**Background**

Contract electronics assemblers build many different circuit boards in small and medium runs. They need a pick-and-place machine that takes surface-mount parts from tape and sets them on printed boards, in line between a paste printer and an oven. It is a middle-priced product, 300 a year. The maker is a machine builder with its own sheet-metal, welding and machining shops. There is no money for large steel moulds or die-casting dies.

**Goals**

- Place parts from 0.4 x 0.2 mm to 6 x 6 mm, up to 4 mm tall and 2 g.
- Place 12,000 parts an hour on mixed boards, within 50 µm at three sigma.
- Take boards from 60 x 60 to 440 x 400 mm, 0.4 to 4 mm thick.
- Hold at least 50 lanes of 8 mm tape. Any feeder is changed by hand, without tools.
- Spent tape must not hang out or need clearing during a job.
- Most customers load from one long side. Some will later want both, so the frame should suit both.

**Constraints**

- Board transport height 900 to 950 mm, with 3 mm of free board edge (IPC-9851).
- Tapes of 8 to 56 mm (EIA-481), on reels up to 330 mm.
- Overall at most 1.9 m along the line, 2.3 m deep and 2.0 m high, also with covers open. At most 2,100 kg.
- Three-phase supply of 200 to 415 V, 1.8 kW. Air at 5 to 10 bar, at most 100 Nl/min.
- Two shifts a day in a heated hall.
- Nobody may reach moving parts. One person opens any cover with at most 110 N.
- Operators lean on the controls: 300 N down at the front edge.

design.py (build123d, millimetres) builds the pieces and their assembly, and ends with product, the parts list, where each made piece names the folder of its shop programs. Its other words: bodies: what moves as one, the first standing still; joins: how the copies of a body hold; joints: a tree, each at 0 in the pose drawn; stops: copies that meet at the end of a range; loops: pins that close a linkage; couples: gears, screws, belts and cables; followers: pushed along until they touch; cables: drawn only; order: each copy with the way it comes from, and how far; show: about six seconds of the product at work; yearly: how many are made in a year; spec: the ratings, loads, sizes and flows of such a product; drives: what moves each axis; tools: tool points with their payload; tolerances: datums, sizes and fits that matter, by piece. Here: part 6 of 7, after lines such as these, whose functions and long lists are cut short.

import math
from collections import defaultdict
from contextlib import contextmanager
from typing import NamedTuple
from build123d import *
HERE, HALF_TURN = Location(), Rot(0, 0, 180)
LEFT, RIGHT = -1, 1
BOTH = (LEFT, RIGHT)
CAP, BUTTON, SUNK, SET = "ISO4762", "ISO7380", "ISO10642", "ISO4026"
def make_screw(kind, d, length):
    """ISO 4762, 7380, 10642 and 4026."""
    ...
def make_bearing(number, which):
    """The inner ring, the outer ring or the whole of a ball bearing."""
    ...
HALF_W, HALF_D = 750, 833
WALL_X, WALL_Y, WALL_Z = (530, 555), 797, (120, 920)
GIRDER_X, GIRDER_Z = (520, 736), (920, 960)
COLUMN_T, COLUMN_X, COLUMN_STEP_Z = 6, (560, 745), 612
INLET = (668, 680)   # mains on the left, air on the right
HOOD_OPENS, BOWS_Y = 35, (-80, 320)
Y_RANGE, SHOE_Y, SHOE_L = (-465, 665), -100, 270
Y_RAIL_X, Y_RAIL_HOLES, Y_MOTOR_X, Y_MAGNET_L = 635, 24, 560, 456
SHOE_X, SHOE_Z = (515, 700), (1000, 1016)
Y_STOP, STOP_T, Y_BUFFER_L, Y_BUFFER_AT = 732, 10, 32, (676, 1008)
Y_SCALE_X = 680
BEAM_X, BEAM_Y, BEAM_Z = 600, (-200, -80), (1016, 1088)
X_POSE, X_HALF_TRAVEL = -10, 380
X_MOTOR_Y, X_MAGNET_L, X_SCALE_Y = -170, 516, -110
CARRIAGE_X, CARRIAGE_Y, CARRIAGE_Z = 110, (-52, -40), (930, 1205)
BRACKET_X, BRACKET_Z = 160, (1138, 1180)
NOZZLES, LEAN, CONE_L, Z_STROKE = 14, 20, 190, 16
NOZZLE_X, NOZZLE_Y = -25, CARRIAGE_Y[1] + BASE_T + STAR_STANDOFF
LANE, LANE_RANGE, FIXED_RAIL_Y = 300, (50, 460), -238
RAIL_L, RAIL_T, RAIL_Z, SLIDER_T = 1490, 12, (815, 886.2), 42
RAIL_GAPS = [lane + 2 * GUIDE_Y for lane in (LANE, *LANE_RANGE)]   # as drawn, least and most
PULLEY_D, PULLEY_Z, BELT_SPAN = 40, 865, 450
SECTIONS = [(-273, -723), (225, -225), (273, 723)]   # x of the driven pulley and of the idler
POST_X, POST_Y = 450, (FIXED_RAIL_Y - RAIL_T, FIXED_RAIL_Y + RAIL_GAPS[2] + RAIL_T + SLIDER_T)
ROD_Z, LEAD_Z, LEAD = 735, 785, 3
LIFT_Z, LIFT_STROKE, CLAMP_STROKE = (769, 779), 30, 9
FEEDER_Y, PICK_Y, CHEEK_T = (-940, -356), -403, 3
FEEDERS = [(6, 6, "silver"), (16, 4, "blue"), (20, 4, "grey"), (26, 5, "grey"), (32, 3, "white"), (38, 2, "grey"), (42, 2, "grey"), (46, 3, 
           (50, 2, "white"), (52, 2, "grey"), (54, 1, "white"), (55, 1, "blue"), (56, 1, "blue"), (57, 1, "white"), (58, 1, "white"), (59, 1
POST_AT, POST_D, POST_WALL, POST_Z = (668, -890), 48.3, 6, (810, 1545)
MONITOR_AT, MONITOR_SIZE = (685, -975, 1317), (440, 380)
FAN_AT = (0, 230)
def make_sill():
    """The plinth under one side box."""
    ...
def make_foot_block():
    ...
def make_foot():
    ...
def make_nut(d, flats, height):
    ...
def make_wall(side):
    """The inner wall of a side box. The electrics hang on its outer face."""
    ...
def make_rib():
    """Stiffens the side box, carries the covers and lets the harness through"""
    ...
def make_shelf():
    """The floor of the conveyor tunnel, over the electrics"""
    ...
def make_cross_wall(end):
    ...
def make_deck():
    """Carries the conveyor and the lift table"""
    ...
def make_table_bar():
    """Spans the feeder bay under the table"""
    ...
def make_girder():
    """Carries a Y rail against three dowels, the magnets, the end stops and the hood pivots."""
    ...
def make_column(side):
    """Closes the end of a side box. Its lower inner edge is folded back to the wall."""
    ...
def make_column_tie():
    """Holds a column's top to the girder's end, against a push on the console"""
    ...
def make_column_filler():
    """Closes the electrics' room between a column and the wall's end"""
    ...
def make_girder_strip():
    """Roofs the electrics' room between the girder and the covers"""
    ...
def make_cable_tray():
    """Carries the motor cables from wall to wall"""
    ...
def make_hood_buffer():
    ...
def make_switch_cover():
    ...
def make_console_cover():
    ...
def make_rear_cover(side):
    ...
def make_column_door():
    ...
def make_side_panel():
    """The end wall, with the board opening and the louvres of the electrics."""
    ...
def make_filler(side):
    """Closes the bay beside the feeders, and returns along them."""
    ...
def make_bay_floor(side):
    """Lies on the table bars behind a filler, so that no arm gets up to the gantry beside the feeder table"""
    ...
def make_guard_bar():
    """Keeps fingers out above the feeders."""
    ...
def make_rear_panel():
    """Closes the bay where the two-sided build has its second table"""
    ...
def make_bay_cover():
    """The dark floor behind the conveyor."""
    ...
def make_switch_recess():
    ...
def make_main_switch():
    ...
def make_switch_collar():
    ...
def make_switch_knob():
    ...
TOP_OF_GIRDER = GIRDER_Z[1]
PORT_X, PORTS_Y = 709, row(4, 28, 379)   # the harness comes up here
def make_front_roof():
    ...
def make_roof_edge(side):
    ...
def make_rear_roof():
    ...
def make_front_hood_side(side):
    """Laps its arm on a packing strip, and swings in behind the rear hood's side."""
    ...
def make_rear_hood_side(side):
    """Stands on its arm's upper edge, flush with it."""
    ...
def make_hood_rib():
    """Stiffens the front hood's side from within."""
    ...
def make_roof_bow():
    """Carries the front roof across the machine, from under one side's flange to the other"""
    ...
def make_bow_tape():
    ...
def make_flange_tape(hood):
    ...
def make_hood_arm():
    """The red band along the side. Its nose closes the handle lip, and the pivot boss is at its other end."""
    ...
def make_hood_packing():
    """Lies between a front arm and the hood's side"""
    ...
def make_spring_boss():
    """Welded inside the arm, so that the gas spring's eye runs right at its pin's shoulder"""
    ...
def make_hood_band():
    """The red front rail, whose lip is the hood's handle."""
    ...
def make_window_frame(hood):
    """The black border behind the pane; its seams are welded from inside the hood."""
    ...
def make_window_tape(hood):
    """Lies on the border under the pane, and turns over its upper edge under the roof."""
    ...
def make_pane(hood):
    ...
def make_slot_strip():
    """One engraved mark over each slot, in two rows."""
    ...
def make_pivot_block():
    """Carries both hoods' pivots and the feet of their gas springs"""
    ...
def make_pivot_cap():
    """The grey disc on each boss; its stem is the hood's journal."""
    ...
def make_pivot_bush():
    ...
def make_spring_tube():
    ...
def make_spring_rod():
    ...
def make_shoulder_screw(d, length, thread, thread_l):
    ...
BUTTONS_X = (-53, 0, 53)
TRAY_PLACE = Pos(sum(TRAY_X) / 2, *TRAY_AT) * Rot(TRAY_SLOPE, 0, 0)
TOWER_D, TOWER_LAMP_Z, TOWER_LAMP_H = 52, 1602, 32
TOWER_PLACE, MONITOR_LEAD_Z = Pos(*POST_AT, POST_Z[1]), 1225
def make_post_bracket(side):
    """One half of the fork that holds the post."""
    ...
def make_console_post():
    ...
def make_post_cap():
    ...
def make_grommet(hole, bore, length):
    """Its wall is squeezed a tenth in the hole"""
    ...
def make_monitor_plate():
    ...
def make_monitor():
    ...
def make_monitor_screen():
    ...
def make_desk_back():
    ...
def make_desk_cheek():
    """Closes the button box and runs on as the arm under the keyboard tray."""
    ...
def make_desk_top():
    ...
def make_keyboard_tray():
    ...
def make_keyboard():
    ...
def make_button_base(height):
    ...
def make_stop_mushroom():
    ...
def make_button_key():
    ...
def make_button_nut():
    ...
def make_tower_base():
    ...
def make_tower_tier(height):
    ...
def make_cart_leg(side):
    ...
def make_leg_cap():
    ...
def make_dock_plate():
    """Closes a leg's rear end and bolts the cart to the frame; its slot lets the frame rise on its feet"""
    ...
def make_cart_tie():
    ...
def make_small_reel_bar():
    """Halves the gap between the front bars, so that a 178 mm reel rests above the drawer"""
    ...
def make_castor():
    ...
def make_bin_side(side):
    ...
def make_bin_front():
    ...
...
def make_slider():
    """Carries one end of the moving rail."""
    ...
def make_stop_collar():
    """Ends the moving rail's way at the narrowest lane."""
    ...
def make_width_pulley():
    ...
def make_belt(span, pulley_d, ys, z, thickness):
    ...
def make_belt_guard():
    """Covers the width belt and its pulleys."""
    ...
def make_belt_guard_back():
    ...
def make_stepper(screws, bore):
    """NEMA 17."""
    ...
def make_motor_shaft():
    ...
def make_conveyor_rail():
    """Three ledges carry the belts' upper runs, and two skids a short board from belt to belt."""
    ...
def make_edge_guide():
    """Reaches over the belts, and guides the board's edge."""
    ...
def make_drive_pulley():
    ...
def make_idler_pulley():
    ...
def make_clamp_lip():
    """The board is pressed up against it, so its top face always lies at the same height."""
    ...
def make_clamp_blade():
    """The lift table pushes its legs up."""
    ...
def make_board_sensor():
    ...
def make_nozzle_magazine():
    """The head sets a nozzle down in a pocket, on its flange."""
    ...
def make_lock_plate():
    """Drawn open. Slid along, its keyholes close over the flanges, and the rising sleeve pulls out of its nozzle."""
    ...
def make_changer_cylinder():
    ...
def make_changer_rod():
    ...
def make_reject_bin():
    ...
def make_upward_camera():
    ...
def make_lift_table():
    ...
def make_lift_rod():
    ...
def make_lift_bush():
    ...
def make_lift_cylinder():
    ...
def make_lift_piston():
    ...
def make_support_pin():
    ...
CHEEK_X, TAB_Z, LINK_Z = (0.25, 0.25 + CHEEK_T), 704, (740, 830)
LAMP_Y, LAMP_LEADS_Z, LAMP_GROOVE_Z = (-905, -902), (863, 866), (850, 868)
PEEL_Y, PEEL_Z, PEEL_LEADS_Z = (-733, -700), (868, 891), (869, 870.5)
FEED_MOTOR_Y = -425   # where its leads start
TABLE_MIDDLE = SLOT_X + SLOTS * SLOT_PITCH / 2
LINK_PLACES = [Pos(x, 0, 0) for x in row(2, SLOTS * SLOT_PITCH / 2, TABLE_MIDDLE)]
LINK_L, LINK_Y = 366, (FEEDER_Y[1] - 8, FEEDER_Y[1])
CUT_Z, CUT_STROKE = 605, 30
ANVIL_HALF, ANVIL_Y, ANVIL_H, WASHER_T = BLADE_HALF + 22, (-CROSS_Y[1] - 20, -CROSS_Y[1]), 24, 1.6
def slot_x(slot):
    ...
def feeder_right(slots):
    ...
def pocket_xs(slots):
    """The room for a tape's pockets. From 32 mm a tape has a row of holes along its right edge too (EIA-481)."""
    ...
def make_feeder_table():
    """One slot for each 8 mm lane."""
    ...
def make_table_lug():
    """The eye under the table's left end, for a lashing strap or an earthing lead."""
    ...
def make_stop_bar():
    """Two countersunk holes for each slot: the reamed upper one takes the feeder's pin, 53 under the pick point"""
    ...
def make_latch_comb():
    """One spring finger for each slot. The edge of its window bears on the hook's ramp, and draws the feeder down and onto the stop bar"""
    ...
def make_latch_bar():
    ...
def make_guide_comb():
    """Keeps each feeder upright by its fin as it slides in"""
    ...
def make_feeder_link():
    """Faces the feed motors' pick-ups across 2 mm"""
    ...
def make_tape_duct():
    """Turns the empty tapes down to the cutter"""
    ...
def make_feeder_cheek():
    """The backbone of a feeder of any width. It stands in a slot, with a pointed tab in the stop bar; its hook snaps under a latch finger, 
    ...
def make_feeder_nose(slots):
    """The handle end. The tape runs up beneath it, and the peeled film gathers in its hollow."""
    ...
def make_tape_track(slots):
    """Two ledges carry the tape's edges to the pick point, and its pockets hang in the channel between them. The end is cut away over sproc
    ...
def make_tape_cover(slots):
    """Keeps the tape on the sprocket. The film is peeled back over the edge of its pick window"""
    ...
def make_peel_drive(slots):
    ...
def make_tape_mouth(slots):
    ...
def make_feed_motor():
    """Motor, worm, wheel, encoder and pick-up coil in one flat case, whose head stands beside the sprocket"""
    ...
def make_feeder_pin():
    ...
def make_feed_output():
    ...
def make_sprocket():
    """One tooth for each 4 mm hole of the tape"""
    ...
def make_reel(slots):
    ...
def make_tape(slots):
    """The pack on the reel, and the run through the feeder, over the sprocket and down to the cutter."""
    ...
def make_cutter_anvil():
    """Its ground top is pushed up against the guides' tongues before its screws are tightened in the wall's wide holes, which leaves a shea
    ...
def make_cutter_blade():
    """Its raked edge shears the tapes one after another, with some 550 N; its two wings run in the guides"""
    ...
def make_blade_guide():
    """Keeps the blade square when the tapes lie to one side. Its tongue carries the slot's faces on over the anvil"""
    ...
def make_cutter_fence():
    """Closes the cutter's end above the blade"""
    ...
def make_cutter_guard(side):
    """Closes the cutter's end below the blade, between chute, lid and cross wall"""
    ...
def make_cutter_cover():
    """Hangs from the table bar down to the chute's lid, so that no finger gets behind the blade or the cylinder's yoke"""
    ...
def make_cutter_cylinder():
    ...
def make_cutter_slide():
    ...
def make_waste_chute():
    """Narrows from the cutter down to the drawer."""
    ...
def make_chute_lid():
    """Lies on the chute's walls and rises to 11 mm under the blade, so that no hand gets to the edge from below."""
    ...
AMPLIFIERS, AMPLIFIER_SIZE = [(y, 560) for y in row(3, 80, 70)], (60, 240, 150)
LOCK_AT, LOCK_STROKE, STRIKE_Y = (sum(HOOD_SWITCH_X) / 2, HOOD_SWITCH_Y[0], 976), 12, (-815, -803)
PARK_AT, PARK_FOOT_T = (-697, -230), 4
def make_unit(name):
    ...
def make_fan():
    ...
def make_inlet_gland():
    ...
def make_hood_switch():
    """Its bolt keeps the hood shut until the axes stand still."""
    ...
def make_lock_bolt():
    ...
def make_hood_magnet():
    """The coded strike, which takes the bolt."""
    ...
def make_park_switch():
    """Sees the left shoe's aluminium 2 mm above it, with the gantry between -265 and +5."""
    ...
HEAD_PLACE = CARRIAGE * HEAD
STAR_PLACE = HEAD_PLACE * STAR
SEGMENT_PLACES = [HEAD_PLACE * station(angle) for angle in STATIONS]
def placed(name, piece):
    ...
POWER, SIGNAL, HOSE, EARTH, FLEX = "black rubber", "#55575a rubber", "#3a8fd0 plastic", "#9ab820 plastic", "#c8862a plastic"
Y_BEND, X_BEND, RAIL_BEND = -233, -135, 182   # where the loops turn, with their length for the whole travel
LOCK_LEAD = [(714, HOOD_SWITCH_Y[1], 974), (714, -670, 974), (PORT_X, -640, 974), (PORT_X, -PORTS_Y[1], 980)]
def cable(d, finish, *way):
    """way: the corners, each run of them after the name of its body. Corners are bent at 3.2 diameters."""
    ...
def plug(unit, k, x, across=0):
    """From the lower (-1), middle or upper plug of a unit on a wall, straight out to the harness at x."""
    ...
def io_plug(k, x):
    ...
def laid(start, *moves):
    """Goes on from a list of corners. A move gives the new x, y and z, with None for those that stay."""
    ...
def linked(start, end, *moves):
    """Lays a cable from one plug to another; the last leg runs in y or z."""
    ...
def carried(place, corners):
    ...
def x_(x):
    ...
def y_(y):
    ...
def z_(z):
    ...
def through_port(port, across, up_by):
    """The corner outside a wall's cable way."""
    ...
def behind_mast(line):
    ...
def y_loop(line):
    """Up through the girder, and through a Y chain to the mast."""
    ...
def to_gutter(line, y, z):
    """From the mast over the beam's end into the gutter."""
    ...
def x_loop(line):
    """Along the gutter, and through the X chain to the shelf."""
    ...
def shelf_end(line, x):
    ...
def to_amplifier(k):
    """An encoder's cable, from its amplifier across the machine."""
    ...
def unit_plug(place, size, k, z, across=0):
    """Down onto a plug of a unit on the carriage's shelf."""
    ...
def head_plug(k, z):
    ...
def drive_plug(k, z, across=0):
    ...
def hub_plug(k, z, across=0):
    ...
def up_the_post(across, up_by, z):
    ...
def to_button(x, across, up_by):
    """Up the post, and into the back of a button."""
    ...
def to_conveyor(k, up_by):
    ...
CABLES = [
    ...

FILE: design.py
    cable(4, SIGNAL, *linked(plug("Safety relay", -1, 700, 4), plug(0, 0, 742, -9), z_(680), (-680, -340, None), y_(-280), (-742, -170, 560))),
    cable(4, POWER, *laid(plug("Fuse block", -1, 660, 12), y_(-150), (-575, -90, FAN_AT[1]), y_(-60))),
    # 24 V across the front, under the feeder table
    cable(7, POWER, *linked(plug("Fuse block", 1, 715, -12), plug("Computer", 1, 695, -60), through_port(2, -10, 0), x_(695), z_(279.1))),
    cable(6, POWER, *linked(plug("Fuse block", 1, 695, -2), io_plug(0, 640), through_port(2, 0, -10), x_(640), z_(365))),
    cable(6, POWER, *linked(plug("Safety relay", -1, 720), plug("Stepper driver", -1, 660), z_(710), through_port(2, 0, 0), x_(660), y_(110))),
    cable(4, POWER, *linked(plug("Stepper driver", -1, 680, 25), plug("Air unit", 0, 680, -15), y_(INLET[1] - 15))),
    cable(4, SIGNAL, *linked(io_plug(1, 660), plug("Air unit", 0, 660, 15), y_(INLET[1] + 15))),
    cable(5, POWER, *laid(plug("Fuse block", 0, 730), z_(700), (-630, -350, None), through_port(1, 0, -15), x_(-385), (None, -290, 690), (-445, sum(LINK_Y) / 2, None), z_(sum(LINK_Z) / 2),
                          x_(LINK_PLACES[0].position.X - LINK_L / 2))),
    cable(5, POWER, *[(place.position.X - side * LINK_L / 2, sum(LINK_Y) / 2, sum(LINK_Z) / 2) for side, place in zip(BOTH, LINK_PLACES)]),
    cable(4, SIGNAL, *laid(plug("Motion controller", 1, 640, -30), z_(708), y_(-190), x_(385), (None, -290, 690), (400, sum(LINK_Y) / 2, None), z_(sum(LINK_Z) / 2),
                           x_(LINK_PLACES[1].position.X + LINK_L / 2))),
    cable(5, SIGNAL, *linked(plug("Computer", 1, 700, -30), plug("Motion controller", 0, 700))),
    cable(5, SIGNAL, *linked(plug("Motion controller", 0, 645, 25), plug("Stepper driver", 0, 645))),
    cable(4, SIGNAL, *linked(plug("Motion controller", -1, 635, -25), io_plug(5, 635))),
    cable(5, SIGNAL, *linked(io_plug(2, 660), plug("Valve terminal", -1, 650, -15), y_(380), (650, 440, 450))),
    # safety circuit
    cable(4, SIGNAL, *linked(LOCK_LEAD, plug("Safety relay", 1, 735, -4),
                             z_(700), (690, None, 690), through_port(2, 10, 0), x_(-735), (None, -404, 700))),
    cable(4, SIGNAL, *linked(carried(HALF_TURN, LOCK_LEAD), plug("Safety relay", 1, 690, 4),
                             z_(740), (-630, 350, 725), y_(-340), (-690, -360, 740), z_(829))),
    cable(4, SIGNAL, *linked([(PARK_AT[0], PARK_AT[1] - 13, 978), (PARK_AT[0], -290, 978), (-PORT_X, -PORTS_Y[0], 978)], plug("Safety relay", 1, PORT_X), z_(829.4))),
    cable(4, SIGNAL, *linked(to_button(0, -3, -3)[::-1], plug("Safety relay", -1, 742, -4), z_(680), y_(-560), through_port(2, 0, 10), x_(-742), (None, -404, 680))),
    # console
    cable(6, SIGNAL, *laid(plug("Computer", 0, 695, -60), y_(-690), z_(620), (POST_AT[0] + 4, -770, 700)), *up_the_post(4, 4, MONITOR_LEAD_Z),
          (POST_AT[0] + 4, MONITOR_AT[1] + 48, MONITOR_LEAD_Z)),
    cable(3, SIGNAL, *laid(plug("Computer", 0, 686, -45), y_(-680), z_(600), (POST_AT[0] + 5, -770, 680)), *up_the_post(5, -3, 1072), (POST_AT[0] + 5, -940, 1072), (POST_AT[0] + 5, -940, 1040),
          *carried(TRAY_PLACE, [(-11, 25, 6), (-11, -2, 6)])),
    cable(4, SIGNAL, *laid(io_plug(6, 690), z_(537), y_(-630), (POST_AT[0] - 4, -770, 650)), *up_the_post(-4, 4, POST_Z[1] - 20)),
    *[cable(4, SIGNAL, *laid(io_plug(7 + k, 680), z_(545 + 5 * k), y_(-630), (POST_AT[0] + across, -770, 660)), *to_button(BUTTONS_X[2 * k], across, up_by))
      for k, (across, up_by) in enumerate(((-6, 1), (1, -6)))],
    # air
    cable(10, HOSE, *linked([(700, HALF_D, 5), (*INLET, 5)], plug("Air unit", -1, INLET[0]))),
    cable(8, HOSE, *linked(plug("Air unit", 1, 670), plug("Valve terminal", -1, 670, 15), z_(573.5))),
    *[cable(6, HOSE, *laid(plug("Valve terminal", 1, 650, across), z_(715 + across / 2), y_(-210 + across), x_(500), (400, None, 690), x_(280 + across), (None, across, z), x_(23.5)))
      for across, z in ((-8, 690), (8, 735))],
    *[cable(6, HOSE, *laid(plug("Valve terminal", 0, 685, across), z_(680 + across), y_(-430), through_port(2, across, -across), x_(200), (100, y, 595), x_(TABLE_MIDDLE + 55)))
      for across, y in ((-10, -495), (10, -465))],
    cable(4, HOSE, *laid(plug("Valve terminal", 1, 660), z_(709), y_(-214), x_(500), (400, None, 692), x_(370), (335, -318, None), x_(CHANGER_AT[0] - 35), z_(CHANGER_AT[2]),
                         y_(FIXED_RAIL_Y + CHANGER_AT[1]), x_(CHANGER_AT[0]))),
    # end switches of lift and cutter
    cable(4, SIGNAL, *laid(plug("Motion controller", 1, 630, -10), z_(728), y_(-212), x_(500), (400, None, 690), x_(262), (None, 15, 712), x_(23.5))),
    cable(4, SIGNAL, *laid(plug("Motion controller", 1, 650, -40), y_(-430), through_port(2, -8, -8), x_(200), (100, -480, 595), x_(TABLE_MIDDLE + 55))),
    # conveyor; the moving rail's cables roll in loops on the deck
    *[cable(5, POWER, *laid(plug("Stepper driver", 1, 630, 6 * k - 40), z_(735), y_(-189 - 6 * k), x_(505), (490, None, 705), x_(390), (360, -254.5 - 5.5 * k, 680), x_(driven), z_(PULLEY_Z - 21)))
      for k, (driven, _) in enumerate(SECTIONS)],
    *[cable(5, POWER, *laid(plug("Stepper driver", 1, 640, 6 * k - 20), z_(726), y_(-188 - 6 * k), x_(505), (490, None, 696), x_(330 + 8 * k), (None, -100, 672), y_(RAIL_BEND)),
            "moving rail", *laid([(330 + 8 * k, RAIL_BEND, 760)], y_(FIXED_RAIL_Y + RAIL_GAPS[0] + 26 + 6 * k), z_(822), x_(-driven), z_(PULLEY_Z - 21)))
      for k, (driven, _) in enumerate(SECTIONS)],
    cable(5, POWER, *laid(plug("Stepper driver", 1, 650, 10), z_(717), y_(-183), x_(505), (None, -150, 680), y_(POST_Y[1] + 40), x_(-POST_X), z_(LEAD_Z - 21))),
    cable(4, SIGNAL, *laid(plug("Stepper driver", 1, 655, 30), z_(711), y_(-185), x_(512), (None, -150, 686), y_(POST_Y[1] + 50), x_(POST_X - HOME_AT[0]), z_(HOME_AT[2]), y_(POST_Y[1] + 30.5))),
    *[cable(3, SIGNAL, *laid(to_conveyor(3 + k, 6 * k - 6), z_(813 + 4 * k), x_(x + 60), (x + 30, None, 826), x_(x + 11))) for k, x in enumerate(SENSOR_X[:2])],
    cable(3, SIGNAL, *laid(to_conveyor(9, 6), z_(826), x_(SENSOR_X[2] - 11))),
    cable(6, POWER, *laid(plug("Computer", 1, 690, 30), z_(702), y_(-200), x_(505), (490, None, 687), x_(380), (340, -315, None), x_(130), z_(815))),
    *[cable(0.3, FLEX, *[(slot_x(slot) + CHEEK_X[1] + 0.17, y, z) for y in (FEED_MOTOR_Y, end)])
      for slot, _, _ in FEEDERS for end, leads in ((LAMP_Y[1], LAMP_LEADS_Z), (PEEL_Y[1], PEEL_LEADS_Z)) for z in leads],
    *[cable(Y_CHAIN_D, "black plastic", (x, TROUGH_CLAMP_Y[0], TROUGH_CHAIN_Z), (x, Y_BEND, TROUGH_CHAIN_Z), "gantry", (x, Y_BEND, MAST_Z), (x, END_BOX_Y[1] - 12, MAST_Z)) for x in Y_CHAIN_X],
    cable(X_CHAIN_D, "black plastic", "gantry", (66, X_CHAIN_Y, GUTTER_CHAIN_Z), (X_BEND, X_CHAIN_Y, GUTTER_CHAIN_Z), "carriage", (X_BEND, X_CHAIN_Y, SHELF_CHAIN_Z), (X_POSE + 66, X_CHAIN_Y, SHELF_CHAIN_Z)),
    # through the chains: the three coils, hybrid cable, air, pictures and the three read heads
    cable(8, POWER, *laid(plug(2, -1, 738), z_(390), y_(220), x_(670), y_(350)), *y_loop("right coil"), (COIL_LEAD[0], *behind_mast("right coil")[1:]), (*COIL_LEAD, 1200), (*COIL_LEAD, SHOE_Z[0])),
    cable(8, POWER, *laid(plug(1, -1, 738), z_(380), y_(210), x_(660), y_(360)), *y_loop("left coil"),
          *laid(to_gutter("left coil", GUTTER_LANES[0][0], GUTTER_Z + 7), x_(-380), (-480, None, 1030), x_(-COIL_LEAD[0]), z_(1115), y_(COIL_LEAD[1]), z_(SHOE_Z[0]))),
    cable(8, POWER, *laid(plug(0, -1, 738), z_(400), y_(200), x_(650), y_(370)), *x_loop("x coil"), *laid(shelf_end("x coil", 140), z_(1118), x_(X_POSE + 85), y_(X_MOTOR_Y - 28))),
    cable(8, POWER, *laid(plug("Head supply", 1, 710), y_(-350), (-670, None, 400), y_(230), x_(640), y_(380)), *x_loop("hybrid"), *linked(shelf_end("hybrid", 126), drive_plug(0, 1305), z_(1305))),
    cable(8, HOSE, *laid(plug("Air unit", 0, 690), y_(420)), *x_loop("air"), *linked(shelf_end("air", 136), unit_plug(EJECTOR_PLACE, EJECTOR_SIZE, -1, 1315), z_(1315))),
    cable(5, SIGNAL, *laid(plug("Computer", 1, 690, 60), y_(390)), *x_loop("cameras"), *linked(shelf_end("cameras", 112), hub_plug(-1, 1290), z_(1290))),
    cable(4, SIGNAL, *to_amplifier(2), *y_loop("right scale"), *laid([(595, *behind_mast("right scale")[1:])], (None, SCALE_LEAD[1], 1200), z_(1100), x_(Y_SCALE_X), z_(985), y_(SHOE_Y + 18))),
    cable(4, SIGNAL, *to_amplifier(1), *y_loop("left scale"),
          *laid(to_gutter("left scale", GUTTER_LANES[1][0], GUTTER_Z + 7), x_(-380), (-480, None, 1030), x_(-595), z_(1112), x_(-632), y_(JUNCTION_PLACE.position.Y - 58))),
    cable(4, SIGNAL, "gantry", *laid([(-Y_SCALE_X, SHOE_Y + 18, 985), (-Y_SCALE_X, SCALE_LEAD[1], 985)], z_(1112), x_(-632), y_(JUNCTION_PLACE.position.Y + 48))),
    cable(4, SIGNAL, *to_amplifier(0), *x_loop("x scale"), *laid(shelf_end("x scale", 170), z_(1112), y_(X_SCALE_Y), x_(X_POSE + X_HEAD_PLACE.position.X + 18))),
    # on the carriage; all that hangs below the shelf keeps within the head's own width
    cable(5, SIGNAL, "carriage", *linked(drive_plug(1, 1292, -6), head_plug(0, 1292))),
    cable(3, POWER, "carriage", *linked(head_plug(1, 1262), hub_plug(0, 1262, -6))),
    *[cable(3, SIGNAL, "carriage", *linked(head_plug(k, z), unit_plug(EJECTOR_PLACE, EJECTOR_SIZE, 0, z, across))) for k, z, across in ((3, 1304, 10), (4, 1300, -10))],
    # each camera has a lead for supply and trigger, and one for its pictures
    cable(4, SIGNAL, "carriage", *laid(head_plug(5, 1250), y_(-10), (X_POSE - 108, None, 1190), z_(965), y_(CARRIAGE_Y[0] - 20), x_(X_POSE - 32))),
    cable(5, SIGNAL, "carriage", *laid(hub_plug(0, 1270, 6), (None, -45, None), (X_POSE - 108, 0, None), z_(975), y_(CARRIAGE_Y[0] - 40), x_(X_POSE - 32))),
    cable(4, SIGNAL, "carriage", *laid(head_plug(9, 1245), y_(-5)), *carried(HEAD_PLACE, [(128, 45, 290), (128, 45, 12), (128, 20, 12)])),
    cable(5, SIGNAL, "carriage", *laid(hub_plug(1, 1266), y_(-5)), *carried(HEAD_PLACE, [(137, 45, 300), (137, 45, 18), (137, 20, 18)])),
    cable(5, POWER, "carriage", *laid(drive_plug(-1, 1295, -6), y_(40)), *carried(STAR_PLACE, [(-1.2, 22.4, 90), (-1.2, 22.4, HOUSING_Z[1] - 6)])),
    cable(3, SIGNAL, "carriage", *laid(drive_plug(-1, 1288, 6), y_(30)), *carried(STAR_PLACE, [(2.6, 24, 80), (2.6, 24, CAP_TOP + 9), (21, 17, CAP_TOP + 2), (23, 9.5, CAP_TOP + 2)])),
    cable(3, POWER, "carriage", *laid(head_plug(6, 1260), y_(110)), *carried(STAR_PLACE, [(0, 72, -20), TRANSMITTER_LEAD + TRANSMITTER_WAY * 55, TRANSMITTER_LEAD])),
    cable(6, HOSE, "carriage", *laid(unit_plug(EJECTOR_PLACE, EJECTOR_SIZE, 1, 1310), y_(NOZZLE_Y)), *carried(STAR_PLACE, [(0, 0, 110), (0, 0, COVER_TOP + 24)])),
    cable(3, POWER, "carriage", *laid(drive_plug(1, 1284, 6), y_(-5)), *carried(HEAD_PLACE, [(-85, -50, 280), (-85, -31, 135), (-70, -31, 135)]), "z mover",
          *carried(HEAD_PLACE, [(-52.5, -15, WING_Z[1] + 14), (-52.5, -15, WING_Z[1] - 7), (-52.5, Z_MOTOR_Y[1], WING_Z[1] - 12)])),
    *[cable(2, POWER, "z mover", *carried(HEAD_PLACE, [(-51.5, side * Z_MOTOR_Y[1], WING_Z[0] + rise) for side in BOTH])) for rise in (6, 9)],   # to the second coil and back
    cable(2.5, SIGNAL, "carriage", *laid(drive_plug(0, 1286, 8), y_(-10)), *carried(HEAD_PLACE, [(-52, -52, 260), (-52, -52, 86)])),
    cable(4, HOSE, "carriage", *laid(unit_plug(EJECTOR_PLACE, EJECTOR_SIZE, 1, 1300, -12), y_(-5)), *carried(HEAD_PLACE, [(-80, -22, 290), (-80, -22, 24), (-70, -31, 24), (RETRACT_AT[0] - 4.5, -31, 24)])),
    cable(4, SIGNAL, "carriage", *laid(head_plug(8, 1241), y_(-14)), *carried(HEAD_PLACE, [(-78, -62, 280), (-78, -62, 10), (-44, -62, 10)])),
    # on the star
    cable(2.5, POWER, "star", *carried(STAR_PLACE, [(*STAR_LEAD[:2], -111), (*STAR_LEAD[:2], -145), (0, 0, -153), (0, 0, -177), (14, 0, -177)])),
    *[cable(d, finish, "star", *carried(STAR_PLACE * Rot(0, 0, angle), [(-radius, 0, z), (-radius - out, 0, z - down)]), f"segment {k}", *carried(place, [(8, 0, height), (5, 0, height)]))
      for k, (angle, place) in enumerate(zip(STATIONS, SEGMENT_PLACES), 1)
      for d, finish, radius, z, out, down, height in ((1.5, HOSE, DISC_R + VALVE_L, VALVE_Z, 1, 0, 31), (1.5, POWER, 35.5, -171, 3, 0, 25.5), (1, FLEX, 41, VALVE_Z - 3.5, 0.5, 1, 28))],
]

PICK = {"y": PICK_Y - NOZZLE_Y, "x": slot_x(FEEDERS[9][0]) + sum(pocket_xs(2)) / 2 - X_POSE - NOZZLE_X}
SHOW = [
    {"move": {**PICK, "lift": LIFT_STROKE, "feed 10": 36}, "seconds": 1},
    {"move": {"z": 12}, "seconds": 0.3}, {"move": {"z": 0}, "seconds": 0.3},
    {"move": {"star": 360 / NOZZLES, "x": -250, "feed 1": 90}, "seconds": 0.7},
    {"move": {"z": 12}, "seconds": 0.3}, {"move": {"z": 0}, "seconds": 0.3},
    {"move": {"star": 360, "x": 60, "y": -150, "nozzle 1": 90, "cutter": CUT_STROKE}, "seconds": 1.1},
    {"move": {"z": 12, "cutter": 0}, "seconds": 0.3}, {"move": {"z": 0}, "seconds": 0.3},
    {"move": {"x": -200, "y": 250, "lift": 0, "fixed rail drive 2": 720, "moving rail drive 2": 720}, "seconds": 0.9},
    {"move": {"x": 0, "y": 0}, "seconds": 0.5},
    {"move": {"front lock": LOCK_STROKE}, "seconds": 0.2},
    {"move": {"front hood": HOOD_OPENS}, "seconds": 0.8},
]

if __name__ == "__main__":
    assembly = Compound(children=[
        *placed("Sill", make_sill()),  # Sill
        *placed("Foot block", make_foot_block()),  # Foot block
        *placed("Levelling foot", make_foot()),  # Levelling foot
        *placed("Foot nut", make_nut(20, 30, 10)),  # Foot nut
        *placed("Switch nut", make_nut(3, 5.5, 2.4)),  # Switch nut
        *placed("Left wall", make_wall(LEFT)),  # Left wall
        *placed("Right wall", make_wall(RIGHT)),  # Right wall
        *placed("Rib", make_rib()),  # Rib
        *placed("Shelf", make_shelf()),  # Shelf
        *placed("Front cross wall", make_cross_wall(-1)),  # Front cross wall
        *placed("Rear cross wall", make_cross_wall(1)),  # Rear cross wall
        *placed("Deck", make_deck()),  # Deck
        *placed("Table bar", make_table_bar()),  # Table bar
        *placed("Girder", make_girder()),  # Girder
        *placed("Switch column", make_column(LEFT)),  # Switch column
        *placed("Door column", make_column(RIGHT)),  # Door column
        *placed("Column tie", make_column_tie()),  # Column tie
        *placed("Column filler", make_column_filler()),  # Column filler
        *placed("Girder strip", make_girder_strip()),  # Girder strip
        *placed("Cable tray", make_cable_tray()),  # Cable tray
        *placed("Earth lug", make_ring(5.3, 10, (0, 1))),  # Earth lug
        *placed("Hood buffer", make_hood_buffer()),  # Hood buffer
        *placed("Switch cover", make_switch_cover()),  # Switch cover
        *placed("Console cover", make_console_cover()),  # Console cover
        *placed("Rear left cover", make_rear_cover(RIGHT)),  # Rear left cover
        *placed("Rear right cover", make_rear_cover(LEFT)),  # Rear right cover
        *placed("Column door", make_column_door()),  # Column door
        *placed("Side panel", make_side_panel()),  # Side panel
        *placed("Left filler", make_filler(LEFT)),  # Left filler
        *placed("Right filler", make_filler(RIGHT)),  # Right filler
        *placed("Left bay floor", make_bay_floor(LEFT)),  # Left bay floor
        *placed("Right bay floor", make_bay_floor(RIGHT)),  # Right bay floor
        *placed("Guard bar", make_guard_bar()),  # Guard bar
        *placed("Rear panel", make_rear_panel()),  # Rear panel
        *placed("Bay cover", make_bay_cover()),  # Bay cover
        *placed("Switch recess", make_switch_recess()),  # Switch recess
        *placed("Main switch", make_main_switch()),  # Main switch
        *placed("Main switch collar", make_switch_collar()),  # Main switch collar
        *placed("Main switch knob", make_switch_knob()),  # Main switch knob
        *placed("Front roof", make_front_roof()),  # Front roof
        *placed("Left roof edge", make_roof_edge(LEFT)),  # Left roof edge
        *placed("Right roof edge", make_roof_edge(RIGHT)),  # Right roof edge
        *placed("Rear roof", make_rear_roof()),  # Rear roof
        *placed("Front hood left side", make_front_hood_side(LEFT)),  # Front hood left side
        *placed("Front hood right side", make_front_hood_side(RIGHT)),  # Front hood right side
        *placed("Rear hood left side", make_rear_hood_side(LEFT)),  # Rear hood left side
        *placed("Rear hood right side", make_rear_hood_side(RIGHT)),  # Rear hood right side
        *placed("Roof bow", make_roof_bow()),  # Roof bow
        *placed("Hood rib", make_hood_rib()),  # Hood rib
        *placed("Hood arm", make_hood_arm()),  # Hood arm
        *placed("Hood packing", make_hood_packing()),  # Hood packing
        *placed("Spring boss", make_spring_boss()),  # Spring boss
        *placed("Hood band", make_hood_band()),  # Hood band
        *placed("Front window frame", make_window_frame(-1)),  # Front window frame

        *placed("Rear window frame", make_window_frame(1)),  # Rear window frame
        *placed("Front pane", make_pane(-1)),  # Front pane
        *placed("Rear pane", make_pane(1)),  # Rear pane
        *placed("Front window tape", make_window_tape(-1)),  # Front window tape
        *placed("Rear window tape", make_window_tape(1)),  # Rear window tape
        *placed("Front flange tape", make_flange_tape(-1)),  # Front flange tape
        *placed("Rear flange tape", make_flange_tape(1)),  # Rear flange tape
        *placed("Bow tape", make_bow_tape()),  # Bow tape
        *placed("Slot strip", make_slot_strip()),  # Slot strip
        *placed("Pivot block", make_pivot_block()),  # Pivot block
        *placed("Pivot cap", make_pivot_cap()),  # Pivot cap
        *placed("Pivot bush", make_pivot_bush()),  # Pivot bush
        *placed("Gas spring tube", make_spring_tube()),  # Gas spring tube
        *placed("Gas spring rod", make_spring_rod()),  # Gas spring rod
        *placed("Long spring pin", make_shoulder_screw(10, 10, 8, 16)),  # Long spring pin
        *placed("Short spring pin", make_shoulder_screw(10, 10, 8, 13)),  # Short spring pin
        *placed("Clamp pin", make_shoulder_screw(5, 1.3, 4, 7)),  # Clamp pin
        *placed("Left post bracket", make_post_bracket(LEFT)),  # Left post bracket
        *placed("Right post bracket", make_post_bracket(RIGHT)),  # Right post bracket
        *placed("Console post", make_console_post()),  # Console post
        *placed("Post cap", make_post_cap()),  # Post cap
        *placed("Post grommet", make_grommet(18, 14.4, 7)),  # Post grommet
        *placed("Column grommet", make_grommet(22, 18, COLUMN_T)),  # Column grommet
        *placed("Large wall grommet", make_grommet(50, 47, WALL_X[1] - WALL_X[0])),  # Large wall grommet
        *placed("Tray grommet", make_grommet(70, 67, WALL_X[1] - WALL_X[0])),  # Tray grommet
        *placed("Small wall grommet", make_grommet(40, 37, WALL_X[1] - WALL_X[0])),  # Small wall grommet
        *placed("Girder grommet", make_grommet(21, 18, GIRDER_Z[1] - GIRDER_Z[0])),  # Girder grommet
        *placed("Head grommet", make_grommet(12, 9, 6)),  # Head grommet
        *placed("Monitor plate", make_monitor_plate()),  # Monitor plate
        *placed("Monitor", make_monitor()),  # Monitor
        *placed("Monitor screen", make_monitor_screen()),  # Monitor screen
        *placed("Desk back", make_desk_back()),  # Desk back
        *placed("Desk cheek", make_desk_cheek()),  # Desk cheek
        *placed("Desk top", make_desk_top()),  # Desk top
        *placed("Keyboard tray", make_keyboard_tray()),  # Keyboard tray
        *placed("Keyboard", make_keyboard()),  # Keyboard
        *placed("Stop button base", make_button_base(16)),  # Stop button base
        *placed("Push button base", make_button_base(7)),  # Push button base
        *placed("Stop mushroom", make_stop_mushroom()),  # Stop mushroom
        *placed("Start key", make_button_key()),  # Start key
        *placed("Halt key", make_button_key()),  # Halt key
        *placed("Button nut", make_button_nut()),  # Button nut
        *placed("Tower base", make_tower_base()),  # Tower base
        *placed("Green lamp", make_tower_tier(TOWER_LAMP_H)),  # Green lamp
        *placed("Amber lamp", make_tower_tier(TOWER_LAMP_H)),  # Amber lamp
        *placed("Red lamp", make_tower_tier(TOWER_LAMP_H)),  # Red lamp
        *placed("Tower cap", make_tower_tier(12)),  # Tower cap
        *placed("Left cart leg", make_cart_leg(LEFT)),  # Left cart leg
        *placed("Right cart leg", make_cart_leg(RIGHT)),  # Right cart leg
        *placed("Leg cap", make_leg_cap()),  # Leg cap
        *placed("Dock plate", make_dock_plate()),  # Dock plate
        *placed("Cart tie", make_cart_tie()),  # Cart tie
        *placed("Small reel bar", make_small_reel_bar()),  # Small reel bar
        *placed("Castor", make_castor()),  # Castor
        *placed("Left bin side", make_bin_side(LEFT)),  # Left bin side
        *placed("Right bin side", make_bin_side(RIGHT)),  # Right bin side
        *placed("Bin front", make_bin_front()),  # Bin front
        *placed("Bin rear", make_bin_rear()),  # Bin rear
        *placed("Bin comb", make_bin_comb()),  # Bin comb
        *placed("Reel roller", make_reel_roller()),  # Reel roller
        *placed("Reel divider", make_reel_divider()),  # Reel divider
        *placed("Left drawer runner", make_drawer_runner(LEFT)),  # Left drawer runner
        *placed("Right drawer runner", make_drawer_runner(RIGHT)),  # Right drawer runner
        *placed("Drawer tray", make_drawer_tray()),  # Drawer tray
        *placed("Drawer front", make_drawer_front()),  # Drawer front
        *placed("Drawer trim", make_drawer_trim()),  # Drawer trim
        *placed("Drawer rivet", make_drawer_rivet()),  # Drawer rivet
        *placed("Drawer pull", make_drawer_pull()),  # Drawer pull
        *placed("Y rail", make_y_rail()),  # Y rail
        *placed("Y block", make_y_block()),  # Y block
        *placed("Y magnets", make_magnet_plate(80, Y_MAGNET_L, 14, Y_MAGNET_SCREWS)),  # Y magnets
        *placed("X magnets", make_magnet_plate(50, X_MAGNET_L, 10, X_MAGNET_SCREWS)),  # X magnets
        *placed("Y coil", make_y_coil()),  # Y coil
        *placed("Y scale", make_scale(1200)),  # Y scale
        *placed("X scale", make_scale(860)),  # X scale
        *placed("Y read head", make_read_head(SHOE_Z[0] - TOP_OF_GIRDER, Y_HEAD_SCREWS)),  # Y read head
        *placed("X read head", make_read_head(BRACKET_Z[0] - BEAM_Z[1], X_HEAD_SCREWS)),  # X read head
        *placed("Front stop", make_end_stop(-1)),  # Front stop
        *placed("Rear stop", make_end_stop(1)),  # Rear stop
        *placed("Y buffer", make_buffer(38, Y_BUFFER_L, 8, STOP_T)),  # Y buffer
        *placed("X buffer", make_buffer(32, X_BUFFER_L, 6, 10)),  # X buffer
        *placed("Left shoe", make_shoe(LEFT)),  # Left shoe
        *placed("Right shoe", make_shoe(RIGHT)),  # Right shoe
        *placed("Left end box", make_end_box(LEFT)),  # Left end box
        *placed("Right end box", make_end_box(RIGHT)),  # Right end box
        *placed("Junction box", make_junction_box()),  # Junction box
        *placed("Cable mast", make_cable_mast()),  # Cable mast
        *placed("Mast clamp", make_mast_clamp()),  # Mast clamp
        *placed("Trough clamp", make_trough_clamp()),  # Trough clamp
        *placed("Cable trough", make_cable_trough()),  # Cable trough
        *placed("Beam", make_beam()),  # Beam
        *placed("X rail", make_x_rail()),  # X rail
        *placed("X block", make_x_block()),  # X block
        *placed("Buffer lug", make_buffer_lug()),  # Buffer lug
        *placed("Buffer pad", make_buffer_pad()),  # Buffer pad
        *placed("Cable gutter", make_cable_gutter()),  # Cable gutter
        *placed("Gutter clamp", make_gutter_clamp()),  # Gutter clamp
        *placed("Gutter cover", make_gutter_cover()),  # Gutter cover
        *placed("Carriage plate", make_carriage_plate()),  # Carriage plate
        *placed("Coil bracket", make_coil_bracket()),  # Coil bracket
        *placed("X coil", make_x_coil()),  # X coil
        *placed("X coil air duct", make_coil_duct()),  # X coil air duct
        *placed("Board camera", make_board_camera()),  # Board camera
        *placed("Board shelf", make_board_shelf()),  # Board shelf
        *placed("Shelf clamp", make_shelf_clamp()),  # Shelf clamp
        *placed("Shelf post", make_spacer(4, 25, 8)),  # Shelf post
        *placed("Board spacer", make_spacer(3, 10, 6)),  # Board spacer
        *placed("Head board", make_control_board(HEAD_BOARD_SIZE)),  # Head board
        *placed("IO board", make_control_board(IO_BOARD_SIZE)),  # IO board
        *placed("Vacuum valve block", make_boxed_unit(EJECTOR_SIZE, 4)),  # Vacuum valve block
        *placed("Head drive", make_boxed_unit(HEAD_DRIVE_SIZE, 4)),  # Head drive
        *placed("Camera hub", make_boxed_unit(CAMERA_HUB_SIZE, 4)),  # Camera hub
        *placed("Head base", make_head_base()),  # Head base
        *placed("Dowel", make_dowel(6, 16)),  # Dowel
        *placed("Small dowel", make_dowel(5, 16)),  # Small dowel
        *placed("Rail pin", make_dowel(2, 4)),  # Rail pin
        *placed("Star housing", make_star_housing()),  # Star housing
        *placed("Star stator", make_ring(39, 59.96, (-86, HOUSING_Z[1] - 6))),  # Star stator
        *placed("Star rotor", make_ring(18, 38, (-84, HOUSING_Z[1] - 8))),  # Star rotor
        *placed("Transmitter stator", make_ring(34, 52, (-105.5, -100))),  # Transmitter stator
        *placed("Transmitter rotor", make_ring(23.65, 52, (-111, -106))),  # Transmitter rotor
        *placed("Shaft nut", make_ring(15, 25, (CAP_TOP + 6, CAP_TOP + 11))),  # Shaft nut
        *placed("Star shaft", make_star_shaft()),  # Star shaft
        *placed("Bearing cap", make_bearing_cap()),  # Bearing cap
        *placed("Encoder disc", make_encoder_disc()),  # Encoder disc
        *placed("Encoder head", make_encoder_head()),  # Encoder head
        *placed("Encoder cover", make_encoder_cover()),  # Encoder cover
        *placed("Rotary union", make_rotary_union()),  # Rotary union
        *placed("Head skirt", make_head_skirt()),  # Head skirt
        *placed("Raceway", make_raceway()),  # Raceway
        *placed("Star", make_star()),  # Star
        *placed("Valve disc", make_valve_disc()),  # Valve disc
        *placed("Segment valve", make_segment_valve()),  # Segment valve
        *placed("Disc seal", make_disc_seal()),  # Disc seal
        *placed("Lead seal", make_ring(2.5, 3.7, (0, 2))),  # Lead seal
        *placed("Segment board", make_segment_board()),  # Segment board
        *placed("Board washer", make_ring(3.2, 7, (0, 0.5))),  # Board washer
        *placed("Segment rail", make_segment_rail()),  # Segment rail
        *placed("Segment block", make_segment_block()),  # Segment block
        *placed("Segment carrier", make_segment_carrier()),  # Segment carrier
        *placed("Follower shim", make_ring(3.05, 4.3, (-FOLLOWER_SHIM, 0))),  # Follower shim
        *placed("Follower", make_bearing("683", "whole")),  # Follower
        *placed("Nozzle motor", make_nozzle_motor()),  # Nozzle motor
        *placed("Nozzle sleeve", make_nozzle_sleeve()),  # Nozzle sleeve
        *placed("Nozzle", make_nozzle(NOZZLE_BORES[0])),  # Nozzle
        *placed("Chip nozzle", make_nozzle(NOZZLE_BORES[1])),  # Chip nozzle
        *placed("Z plate", make_z_plate()),  # Z plate
        *placed("Z rail", make_z_rail()),  # Z rail
        *placed("Z block", make_z_block()),  # Z block
        *placed("Z mover", make_z_mover()),  # Z mover
        *placed("Lower jaw", make_lower_jaw()),  # Lower jaw
        *placed("Upper jaw", make_upper_jaw()),  # Upper jaw
        *placed("Z magnets", make_block((Z_FACE_X, Z_FACE_X + 4), Z_MOTOR_Y, (WING_Z[0] - Z_STROKE + 1, WING_Z[1] - 1))),  # Z magnets
        *placed("Z coil", make_block((Z_FACE_X + 4.5, MOVER_X[0]), Z_MOTOR_Y, (WING_Z[0] + 2, WING_Z[1] - 2))),  # Z coil
        *placed("Z encoder", make_block((Z_FACE_X, MOVER_X[1]), (Z_MOTOR_Y[0] - 12, Z_MOTOR_Y[0] - 1), (64, 86))),  # Z encoder
        *placed("Z scale", make_block(MOVER_X, (Z_MOTOR_Y[0] - 0.25, Z_MOTOR_Y[0]), WING_Z)),  # Z scale
        *placed("Retract cylinder", make_retract_cylinder()),  # Retract cylinder
        *placed("Part camera", make_part_camera()),  # Part camera
        *placed("Part sensor", make_part_sensor()),  # Part sensor
        *placed("Conveyor post", make_conveyor_post()),  # Conveyor post
        *placed("Width home sensor", make_home_sensor()),  # Width home sensor
        *placed("Guide rod", make_guide_rod()),  # Guide rod
        *placed("Lead screw", make_lead_screw()),  # Lead screw
        *placed("Lead nut", make_lead_nut()),  # Lead nut
        *placed("Lead bearing outer", make_bearing("608", "outer")),  # Lead bearing outer
        *placed("Lead bearing inner", make_bearing("608", "inner")),  # Lead bearing inner
        *placed("Idler bearing outer", make_bearing("625", "outer")),  # Idler bearing outer
        *placed("Idler bearing inner", make_bearing("625", "inner")),  # Idler bearing inner
        *placed("Lower star bearing outer", make_bearing("6804", "outer")),  # Lower star bearing outer
        *placed("Lower star bearing inner", make_bearing("6804", "inner")),  # Lower star bearing inner
        *placed("Upper star bearing outer", make_bearing("6802", "outer")),  # Upper star bearing outer
        *placed("Upper star bearing inner", make_bearing("6802", "inner")),  # Upper star bearing inner
        *placed("Ball bush", make_ring(ROD_D + 0.04, 32, (0, SLIDER_T))),  # Ball bush
        *placed("Slider", make_slider()),  # Slider
        *placed("Stop collar", make_stop_collar()),  # Stop collar
        *placed("Width pulley", make_width_pulley()),  # Width pulley
        *placed("Width belt", make_belt(2 * POST_X, WIDTH_PULLEY_D, WIDTH_BELT_Y, LEAD_Z, 1.4)),  # Width belt
        *placed("Edge belt", make_belt(BELT_SPAN, PULLEY_D, (0.8, 3.8), PULLEY_Z, 1)),  # Edge belt
        *placed("Belt guard", make_belt_guard()),  # Belt guard
        *placed("Belt guard back", make_belt_guard_back()),  # Belt guard back
        *placed("Width motor", make_stepper(WIDTH_MOTOR_SCREWS, 12.1)),  # Width motor
        *placed("Belt motor", make_stepper(STEPPER_SCREWS, 5.1)),  # Belt motor
        *placed("Width motor rotor", make_ring(7.98, 12, (-33.9, 2))),  # Width motor rotor
        *placed("Belt motor shaft", make_motor_shaft()),  # Belt motor shaft
        *placed("Conveyor rail", make_conveyor_rail()),  # Conveyor rail
        *placed("Edge guide", make_edge_guide()),  # Edge guide
        *placed("Drive pulley", make_drive_pulley()),  # Drive pulley
        *placed("Idler pulley", make_idler_pulley()),  # Idler pulley
        *placed("Clamp lip", make_clamp_lip()),  # Clamp lip
        *placed("Clamp blade", make_clamp_blade()),  # Clamp blade
        *placed("Board sensor", make_board_sensor()),  # Board sensor
        *placed("Nozzle magazine", make_nozzle_magazine()),  # Nozzle magazine
        *placed("Lock plate", make_lock_plate()),  # Lock plate
        *placed("Changer cylinder", make_changer_cylinder()),  # Changer cylinder
        *placed("Changer rod", make_changer_rod()),  # Changer rod
        *placed("Reject bin", make_reject_bin()),  # Reject bin
        *placed("Upward camera", make_upward_camera()),  # Upward camera
        *placed("Lift table", make_lift_table()),  # Lift table
        *placed("Lift rod", make_lift_rod()),  # Lift rod
        *placed("Lift bush", make_lift_bush()),  # Lift bush
        *placed("Lift cylinder", make_lift_cylinder()),  # Lift cylinder
        *placed("Lift piston", make_lift_piston()),  # Lift piston
        *placed("Support pin", make_support_pin()),  # Support pin
        *placed("Feeder table", make_feeder_table()),  # Feeder table
        *placed("Table lug", make_table_lug()),  # Table lug
        *placed("Stop bar", make_stop_bar()),  # Stop bar
        *placed("Latch comb", make_latch_comb()),  # Latch comb
        *placed("Latch bar", make_latch_bar()),  # Latch bar
        *placed("Guide comb", make_guide_comb()),  # Guide comb
        *placed("Feeder link", make_feeder_link()),  # Feeder link
        *placed("Tape duct", make_tape_duct()),  # Tape duct
        *placed("Feeder cheek", make_feeder_cheek()),  # Feeder cheek
        *placed("Feeder nose 1", make_feeder_nose(1)),  # Feeder nose 1
        *placed("Feeder nose 2", make_feeder_nose(2)),  # Feeder nose 2
        *placed("Feeder nose 3", make_feeder_nose(3)),  # Feeder nose 3
        *placed("Feeder nose 4", make_feeder_nose(4)),  # Feeder nose 4
        *placed("Feeder nose 5", make_feeder_nose(5)),  # Feeder nose 5
        *placed("Feeder nose 6", make_feeder_nose(6)),  # Feeder nose 6
        *placed("Tape track 1", make_tape_track(1)),  # Tape track 1
        *placed("Tape track 2", make_tape_track(2)),  # Tape track 2
        *placed("Tape track 3", make_tape_track(3)),  # Tape track 3
        *placed("Tape track 4", make_tape_track(4)),  # Tape track 4
        *placed("Tape track 5", make_tape_track(5)),  # Tape track 5
        *placed("Tape track 6", make_tape_track(6)),  # Tape track 6
        *placed("Tape cover 1", make_tape_cover(1)),  # Tape cover 1
        *placed("Tape cover 2", make_tape_cover(2)),  # Tape cover 2
        *placed("Tape cover 3", make_tape_cover(3)),  # Tape cover 3
        *placed("Tape cover 4", make_tape_cover(4)),  # Tape cover 4
        *placed("Tape cover 5", make_tape_cover(5)),  # Tape cover 5
        *placed("Tape cover 6", make_tape_cover(6)),  # Tape cover 6
        *placed("Peel drive 1", make_peel_drive(1)),  # Peel drive 1
        *placed("Peel drive 2", make_peel_drive(2)),  # Peel drive 2
        *placed("Peel drive 3", make_peel_drive(3)),  # Peel drive 3
        *placed("Peel drive 4", make_peel_drive(4)),  # Peel drive 4
        *placed("Peel drive 5", make_peel_drive(5)),  # Peel drive 5
        *placed("Peel drive 6", make_peel_drive(6)),  # Peel drive 6
        *placed("Tape mouth 1", make_tape_mouth(1)),  # Tape mouth 1
        *placed("Tape mouth 2", make_tape_mouth(2)),  # Tape mouth 2
        *placed("Tape mouth 3", make_tape_mouth(3)),  # Tape mouth 3
        *placed("Tape mouth 4", make_tape_mouth(4)),  # Tape mouth 4
        *placed("Tape mouth 5", make_tape_mouth(5)),  # Tape mouth 5
        *placed("Tape mouth 6", make_tape_mouth(6)),  # Tape mouth 6
        *placed("Feeder lamp", make_block((CHEEK_X[1], feeder_right(1) - 0.5), LAMP_Y, (862, 878))),  # Feeder lamp
        *placed("Feed motor", make_feed_motor()),  # Feed motor
        *placed("Feeder pin", make_feeder_pin()),  # Feeder pin
        *placed("Feed motor output", make_feed_output()),  # Feed motor output
        *placed("Sprocket", make_sprocket()),  # Sprocket
        *placed("Reel 1", make_reel(1)),  # Reel 1
        *placed("Reel 2", make_reel(2)),  # Reel 2
        *placed("Reel 3", make_reel(3)),  # Reel 3
        *placed("Reel 4", make_reel(4)),  # Reel 4
        *placed("Reel 5", make_reel(5)),  # Reel 5
        *placed("Reel 6", make_reel(6)),  # Reel 6
        *placed("Blue tape 8", make_tape(1)),  # Blue tape 8
        *placed("White tape 8", make_tape(1)),  # White tape 8
        *placed("Grey tape 12", make_tape(2)),  # Grey tape 12
        *placed("White tape 12", make_tape(2)),  # White tape 12
        *placed("Grey tape 24", make_tape(3)),  # Grey tape 24
        *placed("White tape 24", make_tape(3)),  # White tape 24
        *placed("Blue tape 32", make_tape(4)),  # Blue tape 32
        *placed("Grey tape 32", make_tape(4)),  # Grey tape 32
        *placed("Grey tape 44", make_tape(5)),  # Grey tape 44
        *placed("Silver tape 56", make_tape(6)),  # Silver tape 56
        *placed("Cutter anvil", make_cutter_anvil()),  # Cutter anvil
        *placed("Anvil washer", make_ring(6.4, 12, (0, WASHER_T))),  # Anvil washer
        *placed("Cutter blade", make_cutter_blade()),  # Cutter blade
        *placed("Blade guide", make_blade_guide()),  # Blade guide
        *placed("Cutter fence", make_cutter_fence()),  # Cutter fence
        *placed("Left cutter guard", make_cutter_guard(LEFT)),  # Left cutter guard
        *placed("Right cutter guard", make_cutter_guard(RIGHT)),  # Right cutter guard
        *placed("Cutter cover", make_cutter_cover()),  # Cutter cover
        *placed("Cutter cylinder", make_cutter_cylinder()),  # Cutter cylinder
        *placed("Cutter slide", make_cutter_slide()),  # Cutter slide
        *placed("Waste chute", make_waste_chute()),  # Waste chute
        *placed("Chute lid", make_chute_lid()),  # Chute lid
        *placed("Lid spacer", make_spacer(5, 45, 8)),  # Lid spacer
        *placed("Mains filter", make_unit("Mains filter")),  # Mains filter
        *placed("Breaker", make_unit("Breaker")),  # Breaker
        *placed("Drive contactor", make_unit("Drive contactor")),  # Drive contactor
        *placed("Safety relay", make_unit("Safety relay")),  # Safety relay
        *placed("Logic supply", make_unit("Logic supply")),  # Logic supply
        *placed("Head supply", make_unit("Head supply")),  # Head supply
        *placed("Fuse block", make_unit("Fuse block")),  # Fuse block
        *placed("DC link supply", make_unit("DC link supply")),  # DC link supply
        *placed("Transformer", make_unit("Transformer")),  # Transformer
        *placed("Computer", make_unit("Computer")),  # Computer
        *placed("Motion controller", make_unit("Motion controller")),  # Motion controller
        *placed("Stepper driver", make_unit("Stepper driver")),  # Stepper driver
        *placed("Valve terminal", make_unit("Valve terminal")),  # Valve terminal
        *placed("Air unit", make_unit("Air unit")),  # Air unit
        *placed("Servo amplifier", make_boxed_unit(AMPLIFIER_SIZE)),  # Servo amplifier
        *placed("Fan", make_fan()),  # Fan
        *placed("Inlet gland", make_inlet_gland()),  # Inlet gland
        *placed("Hood switch", make_hood_switch()),  # Hood switch
        *placed("Lock bolt", make_lock_bolt()),  # Lock bolt
        *placed("Hood magnet", make_hood_magnet()),  # Hood magnet
        *placed("Park switch", make_park_switch()),  # Park switch
        *placed("Button screw M2.5x4", make_screw(BUTTON, 2.5, 4)),  # Button screw M2.5x4
        *placed("Button screw M3x6", make_screw(BUTTON, 3, 6)),  # Button screw M3x6
